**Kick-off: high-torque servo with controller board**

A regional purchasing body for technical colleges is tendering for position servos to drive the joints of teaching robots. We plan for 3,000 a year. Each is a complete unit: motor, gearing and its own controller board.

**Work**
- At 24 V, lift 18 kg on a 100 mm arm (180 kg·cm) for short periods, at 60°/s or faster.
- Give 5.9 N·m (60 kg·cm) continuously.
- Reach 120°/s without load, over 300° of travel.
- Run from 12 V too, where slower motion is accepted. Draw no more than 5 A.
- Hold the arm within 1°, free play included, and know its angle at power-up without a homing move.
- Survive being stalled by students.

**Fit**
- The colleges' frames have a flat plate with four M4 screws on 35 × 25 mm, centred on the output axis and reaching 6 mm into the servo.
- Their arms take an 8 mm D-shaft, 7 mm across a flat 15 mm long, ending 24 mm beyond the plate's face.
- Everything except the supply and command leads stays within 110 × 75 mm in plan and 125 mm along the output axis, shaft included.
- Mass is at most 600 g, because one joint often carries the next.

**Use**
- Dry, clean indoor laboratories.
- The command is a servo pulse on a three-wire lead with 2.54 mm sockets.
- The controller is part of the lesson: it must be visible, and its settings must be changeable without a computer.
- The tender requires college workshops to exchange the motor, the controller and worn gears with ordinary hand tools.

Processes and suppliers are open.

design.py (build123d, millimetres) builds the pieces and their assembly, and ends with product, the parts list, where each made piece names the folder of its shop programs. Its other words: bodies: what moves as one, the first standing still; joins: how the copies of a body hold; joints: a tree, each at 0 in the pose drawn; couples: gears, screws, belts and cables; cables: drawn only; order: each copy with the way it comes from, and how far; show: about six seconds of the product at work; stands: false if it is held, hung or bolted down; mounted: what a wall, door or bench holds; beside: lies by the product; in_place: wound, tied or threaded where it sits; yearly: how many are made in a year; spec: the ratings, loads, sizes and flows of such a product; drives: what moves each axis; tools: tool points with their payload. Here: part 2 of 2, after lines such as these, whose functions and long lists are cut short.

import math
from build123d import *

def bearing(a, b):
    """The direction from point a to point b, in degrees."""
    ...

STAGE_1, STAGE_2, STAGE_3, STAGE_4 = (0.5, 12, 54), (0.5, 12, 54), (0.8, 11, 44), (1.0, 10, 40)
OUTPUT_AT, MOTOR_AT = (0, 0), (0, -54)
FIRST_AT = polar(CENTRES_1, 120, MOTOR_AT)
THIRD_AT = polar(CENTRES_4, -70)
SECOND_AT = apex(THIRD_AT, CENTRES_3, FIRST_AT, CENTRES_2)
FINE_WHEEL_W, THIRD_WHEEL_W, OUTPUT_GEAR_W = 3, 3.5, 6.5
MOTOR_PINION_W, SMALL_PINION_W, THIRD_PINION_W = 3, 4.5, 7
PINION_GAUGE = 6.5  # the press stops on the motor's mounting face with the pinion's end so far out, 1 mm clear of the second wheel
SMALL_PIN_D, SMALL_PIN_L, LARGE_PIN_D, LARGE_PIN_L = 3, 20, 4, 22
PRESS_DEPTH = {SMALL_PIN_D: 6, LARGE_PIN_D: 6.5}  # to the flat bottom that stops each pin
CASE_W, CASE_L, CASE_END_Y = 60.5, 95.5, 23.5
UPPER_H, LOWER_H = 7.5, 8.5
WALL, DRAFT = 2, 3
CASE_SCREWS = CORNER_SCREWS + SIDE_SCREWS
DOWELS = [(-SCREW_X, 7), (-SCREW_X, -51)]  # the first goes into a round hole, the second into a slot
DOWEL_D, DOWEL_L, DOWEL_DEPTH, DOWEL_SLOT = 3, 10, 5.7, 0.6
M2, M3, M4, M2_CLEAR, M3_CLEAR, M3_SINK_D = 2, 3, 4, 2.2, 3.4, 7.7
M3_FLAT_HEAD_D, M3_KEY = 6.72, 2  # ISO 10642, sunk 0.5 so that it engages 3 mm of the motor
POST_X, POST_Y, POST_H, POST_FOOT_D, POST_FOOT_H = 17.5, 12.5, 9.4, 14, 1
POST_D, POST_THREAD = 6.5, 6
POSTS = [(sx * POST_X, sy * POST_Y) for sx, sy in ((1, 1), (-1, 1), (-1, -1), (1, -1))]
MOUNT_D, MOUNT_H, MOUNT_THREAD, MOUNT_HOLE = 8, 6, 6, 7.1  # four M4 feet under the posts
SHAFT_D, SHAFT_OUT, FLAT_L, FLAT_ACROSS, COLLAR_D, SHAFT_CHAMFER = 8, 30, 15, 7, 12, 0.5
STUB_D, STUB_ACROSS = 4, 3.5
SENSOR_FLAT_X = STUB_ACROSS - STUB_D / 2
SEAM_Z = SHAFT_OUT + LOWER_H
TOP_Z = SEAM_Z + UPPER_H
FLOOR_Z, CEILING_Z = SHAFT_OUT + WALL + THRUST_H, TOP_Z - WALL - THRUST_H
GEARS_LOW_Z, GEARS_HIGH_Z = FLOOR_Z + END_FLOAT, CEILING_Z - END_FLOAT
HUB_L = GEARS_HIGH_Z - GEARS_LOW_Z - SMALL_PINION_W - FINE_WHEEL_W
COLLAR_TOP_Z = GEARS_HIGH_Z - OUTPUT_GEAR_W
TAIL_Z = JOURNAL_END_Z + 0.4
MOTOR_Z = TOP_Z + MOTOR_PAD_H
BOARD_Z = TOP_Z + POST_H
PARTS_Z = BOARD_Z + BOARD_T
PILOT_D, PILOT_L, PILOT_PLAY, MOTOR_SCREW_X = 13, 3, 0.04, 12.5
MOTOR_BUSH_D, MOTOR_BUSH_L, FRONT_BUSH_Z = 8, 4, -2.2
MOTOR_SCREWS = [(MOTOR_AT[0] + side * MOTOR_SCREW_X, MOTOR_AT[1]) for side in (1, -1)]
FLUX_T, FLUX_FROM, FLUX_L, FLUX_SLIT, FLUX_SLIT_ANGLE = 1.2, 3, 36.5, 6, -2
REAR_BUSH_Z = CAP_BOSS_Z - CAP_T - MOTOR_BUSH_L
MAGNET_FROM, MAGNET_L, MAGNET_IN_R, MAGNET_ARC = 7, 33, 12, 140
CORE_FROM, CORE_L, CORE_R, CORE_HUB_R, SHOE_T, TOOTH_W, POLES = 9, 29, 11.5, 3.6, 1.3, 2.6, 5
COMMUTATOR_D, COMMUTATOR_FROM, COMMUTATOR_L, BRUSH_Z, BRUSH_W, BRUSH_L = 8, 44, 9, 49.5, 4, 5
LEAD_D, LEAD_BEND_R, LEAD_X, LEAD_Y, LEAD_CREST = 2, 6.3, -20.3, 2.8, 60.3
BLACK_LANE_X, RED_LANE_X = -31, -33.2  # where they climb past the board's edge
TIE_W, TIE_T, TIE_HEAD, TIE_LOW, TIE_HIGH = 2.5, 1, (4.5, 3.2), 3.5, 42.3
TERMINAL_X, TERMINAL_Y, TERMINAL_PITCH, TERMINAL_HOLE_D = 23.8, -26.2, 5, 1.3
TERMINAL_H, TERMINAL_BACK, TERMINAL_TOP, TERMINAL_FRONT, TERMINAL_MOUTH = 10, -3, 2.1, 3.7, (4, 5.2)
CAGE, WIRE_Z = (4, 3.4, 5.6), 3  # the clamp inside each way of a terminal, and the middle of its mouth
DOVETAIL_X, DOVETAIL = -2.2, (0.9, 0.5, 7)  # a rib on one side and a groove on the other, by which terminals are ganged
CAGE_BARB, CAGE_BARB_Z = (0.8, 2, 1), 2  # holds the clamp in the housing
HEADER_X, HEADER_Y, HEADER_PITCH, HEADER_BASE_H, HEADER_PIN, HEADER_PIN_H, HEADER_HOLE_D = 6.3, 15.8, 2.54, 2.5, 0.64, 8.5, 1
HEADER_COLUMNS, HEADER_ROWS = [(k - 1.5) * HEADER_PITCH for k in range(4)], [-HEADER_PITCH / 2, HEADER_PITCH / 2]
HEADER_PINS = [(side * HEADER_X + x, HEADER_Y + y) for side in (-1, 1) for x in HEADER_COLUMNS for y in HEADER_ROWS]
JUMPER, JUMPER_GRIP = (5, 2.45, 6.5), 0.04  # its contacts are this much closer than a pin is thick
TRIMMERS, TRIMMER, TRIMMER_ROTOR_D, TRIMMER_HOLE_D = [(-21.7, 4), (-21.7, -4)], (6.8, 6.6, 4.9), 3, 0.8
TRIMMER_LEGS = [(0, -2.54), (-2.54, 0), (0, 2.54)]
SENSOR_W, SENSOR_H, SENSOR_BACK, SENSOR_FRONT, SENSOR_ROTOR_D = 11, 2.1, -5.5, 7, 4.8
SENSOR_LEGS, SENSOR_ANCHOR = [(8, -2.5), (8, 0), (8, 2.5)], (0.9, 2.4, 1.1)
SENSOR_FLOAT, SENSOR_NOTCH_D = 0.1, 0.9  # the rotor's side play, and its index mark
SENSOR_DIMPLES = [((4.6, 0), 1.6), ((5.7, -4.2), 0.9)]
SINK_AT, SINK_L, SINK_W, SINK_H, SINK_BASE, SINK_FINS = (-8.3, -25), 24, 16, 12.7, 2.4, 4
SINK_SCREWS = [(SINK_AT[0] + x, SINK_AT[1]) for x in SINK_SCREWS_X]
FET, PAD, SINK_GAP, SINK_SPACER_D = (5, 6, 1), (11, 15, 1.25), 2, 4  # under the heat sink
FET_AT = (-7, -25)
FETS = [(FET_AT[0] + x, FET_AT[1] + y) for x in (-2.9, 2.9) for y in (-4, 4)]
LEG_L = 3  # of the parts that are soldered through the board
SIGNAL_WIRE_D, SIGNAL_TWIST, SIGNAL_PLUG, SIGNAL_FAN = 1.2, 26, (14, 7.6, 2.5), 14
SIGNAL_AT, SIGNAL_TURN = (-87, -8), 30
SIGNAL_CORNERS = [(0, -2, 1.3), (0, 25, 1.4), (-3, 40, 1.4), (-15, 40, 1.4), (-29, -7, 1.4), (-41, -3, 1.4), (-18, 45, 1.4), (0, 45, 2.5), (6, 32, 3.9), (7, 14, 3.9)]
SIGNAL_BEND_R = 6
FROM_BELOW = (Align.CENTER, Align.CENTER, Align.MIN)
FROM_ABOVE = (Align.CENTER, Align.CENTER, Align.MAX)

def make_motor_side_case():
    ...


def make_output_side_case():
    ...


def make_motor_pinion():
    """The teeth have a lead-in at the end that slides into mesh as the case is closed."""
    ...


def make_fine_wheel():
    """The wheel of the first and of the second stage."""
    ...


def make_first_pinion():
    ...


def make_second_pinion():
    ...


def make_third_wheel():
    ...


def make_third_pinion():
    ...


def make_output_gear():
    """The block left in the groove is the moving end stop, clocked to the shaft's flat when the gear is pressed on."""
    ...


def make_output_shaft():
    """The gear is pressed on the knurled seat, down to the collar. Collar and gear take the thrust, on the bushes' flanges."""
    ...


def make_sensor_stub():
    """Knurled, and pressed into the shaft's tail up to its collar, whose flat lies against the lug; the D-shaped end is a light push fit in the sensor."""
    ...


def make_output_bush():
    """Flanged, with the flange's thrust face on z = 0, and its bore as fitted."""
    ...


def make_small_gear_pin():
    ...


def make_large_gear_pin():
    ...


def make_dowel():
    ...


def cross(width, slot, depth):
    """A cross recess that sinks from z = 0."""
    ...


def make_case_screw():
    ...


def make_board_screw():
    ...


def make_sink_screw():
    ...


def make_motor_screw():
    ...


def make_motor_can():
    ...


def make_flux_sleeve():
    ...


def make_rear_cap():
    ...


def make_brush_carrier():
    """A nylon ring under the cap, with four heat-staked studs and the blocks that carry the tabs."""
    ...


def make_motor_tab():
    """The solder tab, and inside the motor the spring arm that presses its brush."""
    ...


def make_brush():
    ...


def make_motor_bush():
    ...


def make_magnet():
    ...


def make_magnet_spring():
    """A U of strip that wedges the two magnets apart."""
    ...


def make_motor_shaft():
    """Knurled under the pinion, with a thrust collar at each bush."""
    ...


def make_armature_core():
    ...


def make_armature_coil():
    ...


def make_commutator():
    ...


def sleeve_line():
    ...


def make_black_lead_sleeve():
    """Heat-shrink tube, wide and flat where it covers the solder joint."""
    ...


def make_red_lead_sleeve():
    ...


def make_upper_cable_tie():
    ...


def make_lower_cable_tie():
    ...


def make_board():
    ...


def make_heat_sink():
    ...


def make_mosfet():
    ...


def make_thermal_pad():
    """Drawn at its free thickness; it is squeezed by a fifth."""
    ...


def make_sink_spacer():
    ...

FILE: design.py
def make_terminal_housing():
    """Two ways at 5.0 mm pitch; the mouths face +X."""
    with BuildPart() as housing:
        with BuildSketch(Plane.XZ):
            Polygon((TERMINAL_BACK, 0), (TERMINAL_FRONT, 0), (TERMINAL_FRONT, TERMINAL_MOUTH[1] - 2), (TERMINAL_FRONT - 0.6, TERMINAL_MOUTH[1] + 0.6), (TERMINAL_TOP, TERMINAL_H),
                    (TERMINAL_BACK + 0.3, TERMINAL_H), (TERMINAL_BACK, CAGE[2]), align=None)
        extrude(amount=TERMINAL_PITCH, both=True)
        for side, mode in ((-1, Mode.ADD), (1, Mode.SUBTRACT)):
            with BuildSketch(), Locations((DOVETAIL_X, side * TERMINAL_PITCH)):
                Trapezoid(*DOVETAIL[:2], 70, align=(Align.CENTER, Align.MAX))
            extrude(amount=DOVETAIL[2], mode=mode)
        with GridLocations(0, TERMINAL_PITCH, 1, 2):
            Box(*CAGE, align=FROM_BELOW, mode=Mode.SUBTRACT)
            Cylinder(1.8, TERMINAL_H, align=FROM_BELOW, mode=Mode.SUBTRACT)
            with Locations((CAGE[0] / 2, 0)):
                Box(TERMINAL_FRONT, *TERMINAL_MOUTH, align=(Align.MIN, Align.CENTER, Align.MIN), mode=Mode.SUBTRACT)
            with Locations((-CAGE[0] / 2, 0, CAGE_BARB_Z)):
                Box(*CAGE_BARB, mode=Mode.SUBTRACT)
    return housing.part


def make_terminal_clamp():
    with BuildPart() as clamp:
        Box(*CAGE, align=FROM_BELOW)
        with Locations((0.5, 0, WIRE_Z)):
            Box(CAGE[0], CAGE[1] - 0.6, 3, mode=Mode.SUBTRACT)
        with Locations((-CAGE[0] / 2, 0, CAGE_BARB_Z)):
            Box(*CAGE_BARB)
        Cylinder(0.5, LEG_L, align=FROM_ABOVE)
        with Locations((0, 0, CAGE[2])):
            Cylinder(1.6, 3, align=FROM_BELOW)
        with Locations((0, 0, CAGE[2] + 3)):
            add(cross(2.8, 0.6, 1.2), mode=Mode.SUBTRACT)
    return clamp.part


def make_header_base():
    """Two rows of four at 2.54 mm pitch."""
    with BuildPart() as base:
        with BuildSketch():
            with BuildSketch(mode=Mode.PRIVATE) as cell:
                Rectangle(HEADER_PITCH, 2 * HEADER_PITCH)
                chamfer(cell.vertices(), 0.4)
            with GridLocations(HEADER_PITCH, 0, len(HEADER_COLUMNS), 1):
                add(cell.sketch)
            with GridLocations(HEADER_PITCH, HEADER_PITCH, len(HEADER_COLUMNS), len(HEADER_ROWS)):
                Rectangle(HEADER_PIN, HEADER_PIN, mode=Mode.SUBTRACT)
        extrude(amount=HEADER_BASE_H)
    return base.part


def make_header_pin():
    with BuildPart() as post:
        with Locations((0, 0, -LEG_L)):
            Box(HEADER_PIN, HEADER_PIN, HEADER_PIN_H + LEG_L, align=FROM_BELOW)
        chamfer(post.edges().group_by(Axis.Z)[-1], 0.2)
    return post.part


def make_jumper():
    with BuildPart() as jumper:
        Box(*JUMPER, align=FROM_BELOW)
        chamfer(jumper.edges().group_by(Axis.Z)[-1], 0.25)
        with GridLocations(HEADER_PITCH, 0, 2, 1):
            Box(HEADER_PIN - JUMPER_GRIP, HEADER_PIN - JUMPER_GRIP, HEADER_PIN_H - HEADER_BASE_H + 0.1, align=FROM_BELOW, mode=Mode.SUBTRACT)
        with Locations((0, 0, JUMPER[2] - 1.3)), GridLocations(0, JUMPER[1], 1, 2):  # finger grips
            Box(JUMPER[0] - 1.2, 0.5, 0.8, mode=Mode.SUBTRACT)
    return jumper.part


def make_trimmer_body():
    with BuildPart() as body:
        Box(*TRIMMER, align=FROM_BELOW)
        fillet(body.edges().filter_by(Axis.Z), 0.3)
        with Locations((0, 0, TRIMMER[2])):
            Cylinder(TRIMMER_ROTOR_D / 2, 2, align=FROM_ABOVE, mode=Mode.SUBTRACT)
            with PolarLocations(TRIMMER_ROTOR_D / 2 + 0.6, 11, 45, 297):  # the scale
                Box(0.7, 0.2, 0.15, align=FROM_ABOVE, mode=Mode.SUBTRACT)
            with Locations((-2.4, 2.4)):
                Cylinder(0.4, 0.3, align=FROM_ABOVE, mode=Mode.SUBTRACT)
        with Locations(*TRIMMER_LEGS):
            Cylinder(0.25, LEG_L, align=FROM_ABOVE)
    return body.part


def make_trimmer_rotor():
    with BuildPart() as rotor:
        Cylinder(TRIMMER_ROTOR_D / 2, 2, align=FROM_ABOVE)
        with BuildSketch():
            Rectangle(TRIMMER_ROTOR_D - 0.4, 0.55)
            Rectangle(0.55, TRIMMER_ROTOR_D - 0.4)
        extrude(amount=-0.9, mode=Mode.SUBTRACT)
    return rotor.part


def make_sensor_body():
    half = SENSOR_W / 2
    with BuildPart() as body:
        with BuildSketch() as outline:
            Polygon((SENSOR_BACK, -2), (-2, -half), (SENSOR_FRONT, -half), (SENSOR_FRONT, half), (-2, half), (SENSOR_BACK, 2), align=None)
            fillet(outline.vertices().filter_by(lambda v: v.X < 0), 3)
            Circle(SENSOR_ROTOR_D / 2 + SENSOR_FLOAT, mode=Mode.SUBTRACT)
        extrude(amount=SENSOR_H)
        chamfer(body.faces().sort_by(Axis.Z)[-1].outer_wire().edges(), 0.2)
        with Locations((0, 0, SENSOR_H / 3)):  # the rotor's flange runs in this groove
            Cylinder(SENSOR_ROTOR_D / 2 + 1 + SENSOR_FLOAT, SENSOR_H / 3, align=FROM_BELOW, mode=Mode.SUBTRACT)
        for at, d in SENSOR_DIMPLES:
            with Locations((*at, SENSOR_H)):
                Cylinder(d / 2, 0.1, align=FROM_ABOVE, mode=Mode.SUBTRACT)
        with Locations((SENSOR_FRONT / 2, 0)), GridLocations(0, SENSOR_W, 1, 2):  # the cover's catches
            Box(2.6, 0.6, SENSOR_H / 2, align=FROM_BELOW, mode=Mode.SUBTRACT)
    return body.part


def make_sensor_rotor():
    with BuildPart() as rotor:
        Cylinder(SENSOR_ROTOR_D / 2, SENSOR_H - 0.1, align=FROM_BELOW)
        with Locations((0, 0, SENSOR_H / 3 + 0.05)):
            Cylinder(SENSOR_ROTOR_D / 2 + 1, SENSOR_H / 3 - 0.1, align=FROM_BELOW)
        with BuildSketch():
            Circle(STUB_D / 2)
            with Locations((SENSOR_FLAT_X, 0)):
                Rectangle(STUB_D, STUB_D, align=(Align.MIN, Align.CENTER), mode=Mode.SUBTRACT)
        extrude(amount=SENSOR_H, mode=Mode.SUBTRACT)
        with Locations((SENSOR_ROTOR_D / 2, 0, SENSOR_H)):
            Cylinder(SENSOR_NOTCH_D / 2, 0.5, align=FROM_ABOVE, mode=Mode.SUBTRACT)
    return rotor.part


def make_sensor_leg():
    with BuildPart() as leg:
        with BuildSketch(Plane.XZ):
            Polygon((-1, 0.8), (-0.5, 0.8), (-0.3, 0), (1, 0), (1, 0.3), (0, 0.3), (-0.2, 1.1), (-1, 1.1), align=None)
        extrude(amount=0.6, both=True)
    return leg.part


def make_sensor_anchor():
    """The fourth terminal, opposite the legs, which only holds the body down."""
    foot, width, high = SENSOR_ANCHOR
    with BuildPart() as anchor:
        with BuildSketch(Plane.XZ):
            Polygon((0, 0), (0, high), (-0.3, high), (-0.3, 0.3), (-foot, 0.3), (-foot, 0), align=None)
        extrude(amount=width / 2, both=True)
    return anchor.part


def make_signal_plug():
    """A three-way socket at 2.54 mm pitch; the wires enter at x = 0."""
    length, _, thick = SIGNAL_PLUG
    with BuildPart() as plug:
        Box(*SIGNAL_PLUG, align=(Align.MIN, Align.CENTER, Align.CENTER))
        with GridLocations(0, HEADER_PITCH, 1, 3):
            Box(8, 1.8, 1.8, mode=Mode.SUBTRACT)
            with Locations((length, 0, 0)):
                Box(12, 0.9, 0.9, mode=Mode.SUBTRACT)
            with Locations((0.68 * length, 0, thick / 2)):  # latch windows
                Box(1.6, 1.5, 1, mode=Mode.SUBTRACT)
    return plug.part


# ---------------------------------------------------------------- placing

def on_axis(at, z, turn=0.0, flipped=False):
    return Location((*at, z), (0, 0, turn)) * Rot(180 * flipped, 0, 0)


def meshing(at, pinion_at, stage):
    """The turn of a wheel that has a gap toward its pinion."""
    return bearing(at, pinion_at) + 180 / stage[2]


def in_motor(z=0.0, turn=0.0):
    return on_axis(MOTOR_AT, MOTOR_Z + z, turn)


def rounded_path(corners, radius):
    """(point, direction) along straight runs between corners that are joined by arcs."""
    corners = [Vector(c) for c in corners]
    path = []
    for before, corner, after in zip(corners, corners[1:], corners[2:]):
        way_in, way_out = (corner - before).normalized(), (after - corner).normalized()
        run = radius * math.tan(math.radians(way_in.get_angle(way_out)) / 2)
        arc = Edge.make_tangent_arc(corner - way_in * run, way_in, corner + way_out * run)
        path += [(arc @ t, arc % t) for t in (0, 0.5, 1)]
    return path + [(corners[-1], (corners[-1] - corners[-2]).normalized())]


def cable(d, finish, path):
    return {"d": d, "finish": finish, "through": [["case", [round(v, 2) for v in point], [round(v, 3) for v in way]] for point, way in path]}


def motor_lead(side, way_y, lane):
    """From a tab through its sleeve, over the rim, down under both ties and up into a way of the motor terminal."""
    line, origin = sleeve_line(), Vector(*MOTOR_AT, MOTOR_Z)
    sided = lambda v: Vector(v.X, side * v.Y, v.Z)
    sleeve = [(origin + sided(line @ (k / 6)), sided(line % (k / 6))) for k in range(6)]
    tab = (sleeve[0][0] - sleeve[0][1] * 0.7, sleeve[0][1])
    low, mouth = TOP_Z + LEAD_D / 2 + 0.4, PARTS_Z + WIRE_Z
    rise = mouth - low
    corners = [origin + sided(line @ 1), (LEAD_X, MOTOR_AT[1] + side * LEAD_Y, MOTOR_Z + LEAD_CREST), (LEAD_X, MOTOR_AT[1] + side * LEAD_Y / 2, low),
               (lane, way_y - rise, low), (lane, way_y - 0.6, mouth - 0.6), (-TERMINAL_X - 1, way_y, mouth)]
    return [tab] + sleeve[1:] + rounded_path(corners, LEAD_BEND_R)


SIGNAL_PLACE = on_axis(SIGNAL_AT, 0, SIGNAL_TURN)
SIGNAL_LINE = [(SIGNAL_PLACE * Pos(corner)).position for corner in SIGNAL_CORNERS]


def signal_plug_at(end, before, on_edge):
    """A socket on an end of the signal lead, whose wires reach 2 mm into it."""
    way = (end - before).normalized()
    return on_axis(tuple(end - way * 2)[:2], end.Z, bearing(tuple(before), tuple(end))) * Rot(90 * on_edge, 0, 0)


def signal_wire(strand):
    """One of the three wires (-1, 0, 1): twisted about the lead's middle, and fanned out into each socket."""
    bends = rounded_path(SIGNAL_LINE, SIGNAL_BEND_R)
    middle = Edge.make_spline([SIGNAL_LINE[0]] + [point for point, _ in bends], [(SIGNAL_LINE[1] - SIGNAL_LINE[0]).normalized()] + [way for _, way in bends])
    turns = round(middle.length / SIGNAL_TWIST) + 0.25

    def point(t):
        across = (middle % t).cross(Vector(0, 0, 1)).normalized()
        angle = 2 * math.pi * (turns * t + (1 - strand) / 3 - 1 / 12)
        twisted = (across * math.cos(angle) + Vector(0, 0, math.sin(angle))) * 0.58 * SIGNAL_WIRE_D
        flat = (across if t < 0.5 else Vector(0, 0, 1)) * strand * HEADER_PITCH
        inside = min(max((min(t, 1 - t) * middle.length - 2) / SIGNAL_FAN, 0), 1)
        return middle @ t + flat + (twisted - flat) * (3 - 2 * inside) * inside**2

    steps = round(8 * turns)
    return [(point(k / steps), (point(min(k / steps + 0.002, 1)) - point(max(k / steps - 0.002, 0))).normalized()) for k in range(steps + 1)]


if __name__ == "__main__":
    case_screw, board_screw, sink_screw, motor_screw = make_case_screw(), make_board_screw(), make_sink_screw(), make_motor_screw()
    bush, dowel, small_pin, fine_wheel = make_output_bush(), make_dowel(), make_small_gear_pin(), make_fine_wheel()
    tab, brush, motor_bush, magnet, magnet_spring, coil = make_motor_tab(), make_brush(), make_motor_bush(), make_magnet(), make_magnet_spring(), make_armature_coil()
    mosfet, sink_spacer, sensor_leg = make_mosfet(), make_sink_spacer(), make_sensor_leg()
    housing, clamp, header_base, header_pin = make_terminal_housing(), make_terminal_clamp(), make_header_base(), make_header_pin()
    jumper, trimmer_body, trimmer_rotor, plug = make_jumper(), make_trimmer_body(), make_trimmer_rotor(), make_signal_plug()
    terminals = [on_axis((TERMINAL_X, TERMINAL_Y), PARTS_Z), on_axis((-TERMINAL_X, TERMINAL_Y), PARTS_Z, 180)]
    jumper_z = PARTS_Z + HEADER_BASE_H
    assembly = Compound(children=[
        Pos(0, 0, SEAM_Z) * make_motor_side_case(),  # Motor-side case-1
        Pos(0, 0, SEAM_Z) * make_output_side_case(),  # Output-side case-1
        *[on_axis(at, SHAFT_OUT, flipped=True) * case_screw for at in CASE_SCREWS],  # Case screw
        *[on_axis(at, SEAM_Z - DOWEL_L / 2) * dowel for at in DOWELS],  # Dowel
        on_axis(OUTPUT_AT, CEILING_Z) * bush,  # Output bush-1
        on_axis(OUTPUT_AT, FLOOR_Z, flipped=True) * bush,  # Output bush-2
        *[on_axis(at, FLOOR_Z - PRESS_DEPTH[SMALL_PIN_D]) * small_pin for at in (FIRST_AT, SECOND_AT)],  # Small gear pin
        on_axis(THIRD_AT, FLOOR_Z - PRESS_DEPTH[LARGE_PIN_D]) * make_large_gear_pin(),  # Large gear pin-1
        in_motor(-PINION_GAUGE, bearing(MOTOR_AT, FIRST_AT)) * make_motor_pinion(),  # Motor pinion-1
        on_axis(FIRST_AT, GEARS_HIGH_Z - FINE_WHEEL_W, meshing(FIRST_AT, MOTOR_AT, STAGE_1)) * fine_wheel,  # Fine wheel-1
        on_axis(FIRST_AT, GEARS_LOW_Z + HUB_L, bearing(FIRST_AT, SECOND_AT)) * make_first_pinion(),  # First pinion-1
        on_axis(SECOND_AT, GEARS_LOW_Z + SMALL_PINION_W, meshing(SECOND_AT, FIRST_AT, STAGE_2)) * fine_wheel,  # Fine wheel-2
        on_axis(SECOND_AT, GEARS_LOW_Z, bearing(SECOND_AT, THIRD_AT)) * make_second_pinion(),  # Second pinion-1
        on_axis(THIRD_AT, GEARS_HIGH_Z - THIRD_PINION_W - THIRD_WHEEL_W, meshing(THIRD_AT, SECOND_AT, STAGE_3)) * make_third_wheel(),  # Third wheel-1
        on_axis(THIRD_AT, GEARS_HIGH_Z, bearing(THIRD_AT, OUTPUT_AT), flipped=True) * make_third_pinion(),  # Third pinion-1
        on_axis(OUTPUT_AT, COLLAR_TOP_Z, meshing(OUTPUT_AT, THIRD_AT, STAGE_4)) * make_output_gear(),  # Output gear-1
        on_axis(OUTPUT_AT, 0) * make_output_shaft(),  # Output shaft-1
        on_axis(OUTPUT_AT, TAIL_Z) * make_sensor_stub(),  # Sensor stub-1
        in_motor() * make_motor_can(),  # Motor can-1
        in_motor(FLUX_FROM) * make_flux_sleeve(),  # Flux sleeve-1
        in_motor() * make_rear_cap(),  # Rear cap-1
        in_motor() * make_brush_carrier(),  # Brush carrier-1
        *[in_motor(0, turn) * tab for turn in (0, 180)],  # Motor tab
        *[in_motor(BRUSH_Z, turn) * brush for turn in (0, 180)],  # Brush
        *[in_motor(z) * motor_bush for z in (FRONT_BUSH_Z, REAR_BUSH_Z)],  # Motor bush
        *[in_motor(MAGNET_FROM, turn) * magnet for turn in (90, 270)],  # Magnet
        *[in_motor(MAGNET_FROM + MAGNET_L / 6, turn) * magnet_spring for turn in (90, 270)],  # Magnet spring
        in_motor() * make_motor_shaft(),  # Motor shaft-1
        in_motor(CORE_FROM) * make_armature_core(),  # Armature core-1
        *[in_motor(CORE_FROM, k * 360 / POLES) * coil for k in range(POLES)],  # Armature coil
        in_motor(COMMUTATOR_FROM) * make_commutator(),  # Commutator-1
        *[on_axis(at, TOP_Z - WALL + (M3_SINK_D - M3_FLAT_HEAD_D) / 2, flipped=True) * motor_screw for at in MOTOR_SCREWS],  # Motor screw
        in_motor() * make_black_lead_sleeve(),  # Black lead sleeve-1
        in_motor() * make_red_lead_sleeve(),  # Red lead sleeve-1
        in_motor(TIE_HIGH) * make_upper_cable_tie(),  # Upper cable tie-1
        on_axis(MOTOR_AT, MOTOR_Z + TIE_LOW + TIE_W, flipped=True) * make_lower_cable_tie(),  # Lower cable tie-1
        Pos(0, 0, BOARD_Z) * make_board(),  # Board-1
        *[on_axis(at, PARTS_Z, 25 * k) * board_screw for k, at in enumerate(POSTS)],  # Board screw
        *[on_axis(at, PARTS_Z) * mosfet for at in FETS],  # MOSFET
        on_axis(FET_AT, PARTS_Z + SINK_GAP) * make_thermal_pad(),  # Thermal pad-1
        *[on_axis(at, PARTS_Z) * sink_spacer for at in SINK_SCREWS],  # Sink spacer
        on_axis(SINK_AT, PARTS_Z + SINK_GAP) * make_heat_sink(),  # Heat sink-1
        *[on_axis(at, BOARD_Z, flipped=True) * sink_screw for at in SINK_SCREWS],  # Sink screw
        *[place * housing for place in terminals],  # Terminal housing
        *[place * Pos(0, way * TERMINAL_PITCH / 2) * clamp for place in terminals for way in (-1, 1)],  # Terminal clamp
        *[on_axis((side * HEADER_X, HEADER_Y), PARTS_Z) * header_base for side in (-1, 1)],  # Header base
        *[on_axis(at, PARTS_Z) * header_pin for at in HEADER_PINS],  # Header pin
        on_axis((-HEADER_X + HEADER_COLUMNS[0], HEADER_Y), jumper_z, 90) * jumper,  # Red jumper-1
        on_axis((HEADER_X, HEADER_Y + HEADER_ROWS[1]), jumper_z) * jumper,  # Red jumper-2
        on_axis((HEADER_X + HEADER_COLUMNS[0], HEADER_Y), jumper_z, 90) * jumper,  # Blue jumper-1
        on_axis((HEADER_X, HEADER_Y + HEADER_ROWS[0]), jumper_z) * jumper,  # Blue jumper-2
        *[on_axis(at, PARTS_Z) * trimmer_body for at in TRIMMERS],  # Trimmer body
        *[on_axis(at, PARTS_Z + TRIMMER[2], 20) * trimmer_rotor for at in TRIMMERS],  # Trimmer rotor
        on_axis(OUTPUT_AT, PARTS_Z) * make_sensor_body(),  # Sensor body-1
        on_axis(OUTPUT_AT, PARTS_Z) * make_sensor_rotor(),  # Sensor rotor-1
        *[on_axis(at, PARTS_Z) * sensor_leg for at in SENSOR_LEGS],  # Sensor leg
        on_axis((SENSOR_BACK, 0), PARTS_Z) * make_sensor_anchor(),  # Sensor anchor-1
        signal_plug_at(SIGNAL_LINE[0], SIGNAL_LINE[1], False) * plug,  # Signal plug-1
        signal_plug_at(SIGNAL_LINE[-1], SIGNAL_LINE[-2], True) * plug,  # Signal plug-2
    ])


def copies(name, count=1, first=1):
    return [f"{name}-{k}" for k in range(first, first + count)]


def unit(name, parts):
    """The pieces of one bought unit, from {piece: (finish, material, grams each)}."""
    return {piece: {"bought": name, "finish": finish, "material": material, "grams": grams} for piece, (finish, material, grams) in parts.items()}


def made(folder, material, finish):
    return {"folder": folder, "material": material, "finish": finish}


def tapped(d, pitch, at, start, end):
    return {"male": False, "d": d, "pitch": pitch, "from": [*at, start], "to": [*at, end]}


def hinge(name, at, z):
    return {"name": name, "type": "hinge", "on": "case", "moves": name, "at": [*at, z], "axis": [0, 0, 1]}


def mesh(follower, driver, stage, between):
    return {"follows": follower, "drive": driver, "ratio": -stage[2] / stage[1], "between": between}


def put(names, way, travel):
    return {"put": names, "from": [0, 0, way], "travel": travel}


CAST_GREY = "#94979a aluminium"
CASTING, GEAR_STEEL, TOUGH_STEEL = "aluminium A380", "case-hardening steel 16MnCr5", "alloy steel 42CrMo4"
MOTOR = unit("555 brushed DC motor 24 V, 7300 rpm free at 0.13 A, 0.22 N m stalled at 7.5 A, with flux sleeve and knurled shaft", {
    "Motor can": ("zinc steel", "steel", 52), "Flux sleeve": ("#9aa7ad paint", "steel", 37), "Rear cap": ("zinc steel", "steel", 7),
    "Brush carrier": ("#c6c8be plastic", "PA6", 1), "Motor tab": ("brass", "brass", 0.5), "Brush": ("black plastic", "carbon", 0.2),
    "Motor bush": ("#a87860 bronze", "sintered bronze", 1.2), "Magnet": ("dark grey plastic", "ferrite", 28), "Magnet spring": ("steel", "spring steel", 0.5),
    "Motor shaft": ("steel", "steel", 4.5), "Armature core": ("blackened steel", "steel", 44), "Armature coil": ("#6a3a20 copper", "copper", 5.2), "Commutator": ("copper", "copper", 2)})
MOTOR["Motor can"]["threads"] = [tapped(M3, 0.5, (side * MOTOR_SCREW_X, 0), 0, 3) for side in (1, -1)]
STATOR = ["Motor can-1", "Flux sleeve-1", "Rear cap-1", "Brush carrier-1", *copies("Motor tab", 2), *copies("Brush", 2), *copies("Motor bush", 2), *copies("Magnet", 2), *copies("Magnet spring", 2)]
ROTOR = ["Motor shaft-1", "Armature core-1", *copies("Armature coil", POLES), "Commutator-1"]
JUMPERS = {"Red jumper-1": "Header pin-1", "Red jumper-2": "Header pin-12", "Blue jumper-1": "Header pin-9", "Blue jumper-2": "Header pin-11"}
SOLDERED = [*copies("MOSFET", 4), *copies("Terminal clamp", 4), *copies("Header pin", 16), *copies("Trimmer body", 2), *copies("Sensor leg", 3), "Sensor anchor-1"]
PEAK_TORQUE, TRAVEL, ARM_L = 18.9, 300, 100

product = {
    "name": "High-torque servo with controller board",
    "yearly": 3000,
    "pieces": {
        "Motor-side case": {**made("motor_side_case", CASTING, CAST_GREY),
                            "threads": [*(tapped(M3, 0.5, at, 0, UPPER_H) for at in CASE_SCREWS),
                                        *(tapped(M3, 0.5, at, UPPER_H + POST_H, UPPER_H + POST_H - POST_THREAD) for at in POSTS)]},
        "Output-side case": {**made("output_side_case", CASTING, CAST_GREY),
                             "threads": [tapped(M4, 0.7, at, -LOWER_H - MOUNT_H, MOUNT_THREAD - LOWER_H - MOUNT_H) for at in POSTS]},
        # Both stay at the bar's 30 HRC, good for 770 MPa on the flanks and 1230 for a short time. Stage 1 bears 370 at the rated torque and 670 at the peak, stage 2 680 and 1220
        "Motor pinion": made("motor_pinion", TOUGH_STEEL, "steel"),
        "Fine wheel": made("fine_wheel", TOUGH_STEEL, "steel"),
        "First pinion": made("first_pinion", GEAR_STEEL, "steel"),
        "Second pinion": made("second_pinion", GEAR_STEEL, "steel"),
        "Third pinion": made("third_pinion", GEAR_STEEL, "steel"),
        "Third wheel": made("third_wheel", GEAR_STEEL, "steel"),
        "Output gear": made("output_gear", GEAR_STEEL, "steel"),
        "Output shaft": made("output_shaft", TOUGH_STEEL, "steel"),
        "Sensor stub": made("sensor_stub", "brass C360", "brass"),
        "Heat sink": made("heat_sink", "aluminium 6063-T6", "#18181a anodised aluminium"),
        "Board": made("board", "FR4", "#14507a solder mask"),
        # All screws go in with thread-locker, and gears and pins are greased; neither is a piece
        "Case screw": {"bought": "ISO7045 M3x16"},
        "Board screw": {"bought": "ISO7045 M3x6", "finish": "chrome"},
        "Sink screw": {"bought": "ISO7045 M2x6"},
        "Motor screw": {"bought": "ISO10642 M3x6"},
        "Dowel": {"bought": "ISO2338 3x10"},
        **unit("ISO 8734 hardened dowel pin 3 x 20", {"Small gear pin": ("steel", "bearing steel 100Cr6", 1.1)}),
        **unit("ISO 8734 hardened dowel pin 4 x 22", {"Large gear pin": ("steel", "bearing steel 100Cr6", 2.2)}),
        **unit("ISO 2795 sintered bronze bush 8 x 12 x 8, flange 16 x 2, oil-filled", {"Output bush": ("bronze", "sintered bronze", 4.3)}),
        **MOTOR,
        **unit("heat-shrink sleeve 5 x 20, black lead", {"Black lead sleeve": ("#2a2a2e rubber", "rubber", 0.2)}),
        **unit("heat-shrink sleeve 5 x 20, red lead", {"Red lead sleeve": ("#2a2a2e rubber", "rubber", 0.2)}),
        **unit("cable tie 2.5 x 200, round the can", {"Upper cable tie": ("black plastic", "PA6", 0.4)}),
        **unit("cable tie 2.5 x 200, round the flux sleeve", {"Lower cable tie": ("black plastic", "PA6", 0.4)}),
        **unit("MOSFET CSD18537NQ5A, 60 V 50 A, 0.3 W lost at 5 A", {"MOSFET": ("black plastic", "epoxy", 0.1)}),
        **unit("self-adhesive silicone thermal pad 11 x 15 x 1.25", {"Thermal pad": ("grey rubber", "silicone", 0.5)}),
        **unit("nylon spacer 2.2 x 4 x 2", {"Sink spacer": ("white plastic", "PA6", 0.02)}),
        **unit("screw terminal, 2 ways at 5.0 mm, 300 V 10 A", {"Terminal housing": ("#6cc47a plastic", "PA6", 0.6), "Terminal clamp": ("nickel", "brass", 0.5)}),
        **unit("pin header 2 x 4 at 2.54 mm, 3 A", {"Header base": ("#f0d030 plastic", "PBT-GF30", 0.2), "Header pin": ("nickel", "brass", 0.04)}),
        **unit("jumper 2.54 mm, red", {"Red jumper": ("#e04a55 plastic", "PBT-GF30", 0.1)}),
        **unit("jumper 2.54 mm, blue", {"Blue jumper": ("#2f6cc8 plastic", "PBT-GF30", 0.1)}),
        **unit("trimmer 3362P, 10 kOhm 0.5 W", {"Trimmer body": ("#2f78d8 plastic", "PBT-GF30", 0.4), "Trimmer rotor": ("#c8c8c4 plastic", "PBT-GF30", 0.05)}),
        **unit("hollow-shaft position potentiometer, 10 kOhm, 333 degrees, 4 mm D-bore", {
            "Sensor body": ("#35353b plastic", "PBT-GF30", 0.3), "Sensor rotor": ("#8a7a66 plastic", "PBT-GF30", 0.05),
            "Sensor leg": ("nickel", "brass", 0.01), "Sensor anchor": ("nickel", "brass", 0.01)}),
        **unit("socket of the 200 mm signal lead, 3 ways at 2.54 mm", {"Signal plug": ("#2a2a2e plastic", "PBT-GF30", 0.4)}),
    },
    "bodies": {
        "case": ["Motor-side case-1"],
        "output": ["Output shaft-1", "Output gear-1", "Sensor stub-1", "Sensor rotor-1"],
        "third cluster": ["Third pinion-1", "Third wheel-1"],
        "second cluster": ["Second pinion-1", "Fine wheel-2"],
        "first cluster": ["First pinion-1", "Fine wheel-1"],
        "rotor": ROTOR + ["Motor pinion-1"],
    },
    "joins": [
        ["Output bush-1", "Motor-side case-1", "press"], ["Output bush-2", "Output-side case-1", "press"],
        *[[name, "Output-side case-1", "press"] for name in (*copies("Dowel", 2), *copies("Small gear pin", 2), "Large gear pin-1")],
        ["Fine wheel-1", "First pinion-1", "press"], ["Fine wheel-2", "Second pinion-1", "press"], ["Third wheel-1", "Third pinion-1", "press"],
        ["Motor pinion-1", "Motor shaft-1", "press"], ["Output gear-1", "Output shaft-1", "press"], ["Sensor stub-1", "Output shaft-1", "press"],
        ["Upper cable tie-1", "Motor can-1", "tie"], ["Lower cable tie-1", "Flux sleeve-1", "tie"],
        ["Thermal pad-1", "Heat sink-1", "glue"],
        *[[name, "Board-1", "solder"] for name in SOLDERED],
        *[[name, post, "press"] for name, post in JUMPERS.items()],
    ],
    "joints": [
        {**hinge("output", OUTPUT_AT, SEAM_Z), "range": [-TRAVEL / 2, TRAVEL / 2]},  # the controller's limits; the fixed stops stand 5 degrees beyond
        hinge("third cluster", THIRD_AT, SEAM_Z), hinge("second cluster", SECOND_AT, SEAM_Z), hinge("first cluster", FIRST_AT, SEAM_Z), hinge("rotor", MOTOR_AT, MOTOR_Z),
    ],
    "couples": [
        mesh("third cluster", "output", STAGE_4, ["Third pinion-1", "Output gear-1"]),
        mesh("second cluster", "third cluster", STAGE_3, ["Second pinion-1", "Third wheel-1"]),
        mesh("first cluster", "second cluster", STAGE_2, ["First pinion-1", "Fine wheel-2"]),
        mesh("rotor", "first cluster", STAGE_1, ["Motor pinion-1", "Fine wheel-1"]),
    ],
    # The motor has 3.2 Ohm and gives 0.03 N m an ampere; x 324 x 0.9 for each of four meshes, that is 6.35 N m an ampere at the output.
    # The controller holds 3.1 A, which is 18.9 N m: at 24 V even with the winding hot, at 12 V while it is cool. The rated torque takes 1.1 A.
    # The bootstraps allow 97% duty. Running light: 7080 rpm / 324 = 131 degrees a second at 24 V, 64 at 12 V.
    "drives": [{"joint": "output", "by": ["Motor can-1", "Motor shaft-1"], "rated": 5.9, "peak": PEAK_TORQUE, "speed": 120, "brake": False}],
    "tools": [{"on": "Output shaft-1", "at": [ARM_L, 0, FLAT_L / 2], "payload_kg": 18}],

    # Rails: 12 to 24 V, 5 A from the user's supply at the right terminal; the user's fuse and switch in that line are protection and stop.
    #   9 V, 0.25 A from the first step-down converter, which regulates from 10.5 V: both gate drivers (5 to 20 V) and the second converter.
    #   5 V, 0.3 A from the second: the command header, the current amplifier and the regulator.
    #   3.3 V, 30 mA from the regulator: controller, position sensor, trimmers and LED.
    # Motor: from the four-MOSFET bridge through the left terminal (10 A) and the red and black leads (0.75 mm2).
    #   Current, read at the shunt: a pulse is cut at 5 A, the mean is held to 3.1 A (31 W), and the square of what exceeds 1.5 A is summed, so that
    #   after 15 s of a stall (50 K in the winding) the limit folds back to 1.5 A (7 W) until the motor has cooled.
    #   Braking: the controller reads the supply through a divider, and over 27 V cuts the duty toward zero. The low sides then short the motor,
    #   whose winding takes the energy, and the load sinks more slowly. A 26 V suppressor holds the rail under 35 V until that acts.
    # Position sensor: soldered to the board, on an analogue input. No brake, no fan.
    # Command: the three-wire signal lead, which comes loose and goes on the left header's outer row.
    "cables": [
        cable(LEAD_D, "#26262a plastic", motor_lead(1, TERMINAL_Y + TERMINAL_PITCH / 2, BLACK_LANE_X)),
        cable(LEAD_D, "#d8303c plastic", motor_lead(-1, TERMINAL_Y - TERMINAL_PITCH / 2, RED_LANE_X)),
        *[cable(SIGNAL_WIRE_D, finish, signal_wire(strand)) for strand, finish in ((-1, "#f2f2f0 plastic"), (0, "#e03a30 plastic"), (1, "black plastic"))],
    ],
    "order": [
        {"put": ["Output-side case-1"]},  # on its feet, in a nest that clears the shaft
        put(["Output bush-2", *copies("Dowel", 2), *copies("Small gear pin", 2), "Large gear pin-1"], 1, 25),
        {"group": "third cluster", "steps": [{"put": ["Third pinion-1"]}, put(["Third wheel-1"], -1, 10)]},
        put(["@third cluster"], 1, 25),
        {"group": "second cluster", "steps": [{"put": ["Second pinion-1"]}, put(["Fine wheel-2"], 1, 10)]},
        put(["@second cluster"], 1, 25),
        {"group": "first cluster", "steps": [{"put": ["First pinion-1"]}, put(["Fine wheel-1"], 1, 10)]},
        put(["@first cluster"], 1, 25),
        {"group": "output", "steps": [{"put": ["Output shaft-1"]}, put(["Output gear-1"], 1, 25), put(["Sensor stub-1"], 1, 10)]},
        put(["@output"], 1, 50),  # with the gear's block toward the motor, clear of the lug
        {"group": "motor", "steps": [{"put": STATOR + ROTOR}, put(["Motor pinion-1"], -1, 10)]},
        {"group": "motor side", "steps": [{"put": ["Motor-side case-1"]}, put(["Output bush-1"], -1, 20), put(["@motor"], 1, 25), put(copies("Motor screw", 2), -1, 25)]},
        put(["@motor side"], 1, 30),  # shaft, dowels and gear pins enter in turn; the rotor is turned by its rear end until the pinion drops into mesh
        put(copies("Case screw", 6), -1, 30),
        {"group": "sink", "steps": [{"put": ["Heat sink-1"]}, put(["Thermal pad-1"], -1, 5)]},
        {"group": "controller", "steps": [
            {"put": ["Board-1"]},
            put(copies("MOSFET", 4), 1, 10),
            put(["Sensor body-1", "Sensor rotor-1", *copies("Sensor leg", 3), "Sensor anchor-1"], 1, 10),
            put([*copies("Trimmer body", 2), *copies("Trimmer rotor", 2)], 1, 10),
            put([*copies("Header base", 2), *copies("Header pin", 16)], 1, 10),
            put([*copies("Terminal housing", 2), *copies("Terminal clamp", 4)], 1, 10),
            put(copies("Sink spacer", 2), 1, 15),
            put(["@sink"], 1, 15),
            put(copies("Sink screw", 2), -1, 10),
            *[put([name], 1, 10) for name in JUMPERS]]},
        put(["@controller"], 1, 60),  # with shaft and sensor at mid-travel; the final test stores the last degree of the zero
        put(copies("Board screw", 4), 1, 20),
        {"put": ["Black lead sleeve-1", "Red lead sleeve-1"], "in_place": "threaded"},
        {"put": ["Upper cable tie-1", "Lower cable tie-1"], "in_place": "tied"},
        put(copies("Signal plug", 2), 1, 10),
    ],
    "show": [{"move": {"output": TRAVEL / 2}, "seconds": 1.5}, {"light": True, "seconds": 0.3}, {"move": {"output": -TRAVEL / 2}, "seconds": 2.7}, {"move": {"output": 0}, "seconds": 1.5}],
    "stands": False,
    "mounted": ["Output-side case-1"],
    "beside": copies("Signal plug", 2),
    "spec": {"size": [CASE_L, CASE_W, 110], "grams": 520, "volts": 24, "watts": 120, "loads": [{"joint": "output", "newton_metres": PEAK_TORQUE}],
             "mates": [["Output-side case-1", "M4"]]},
}
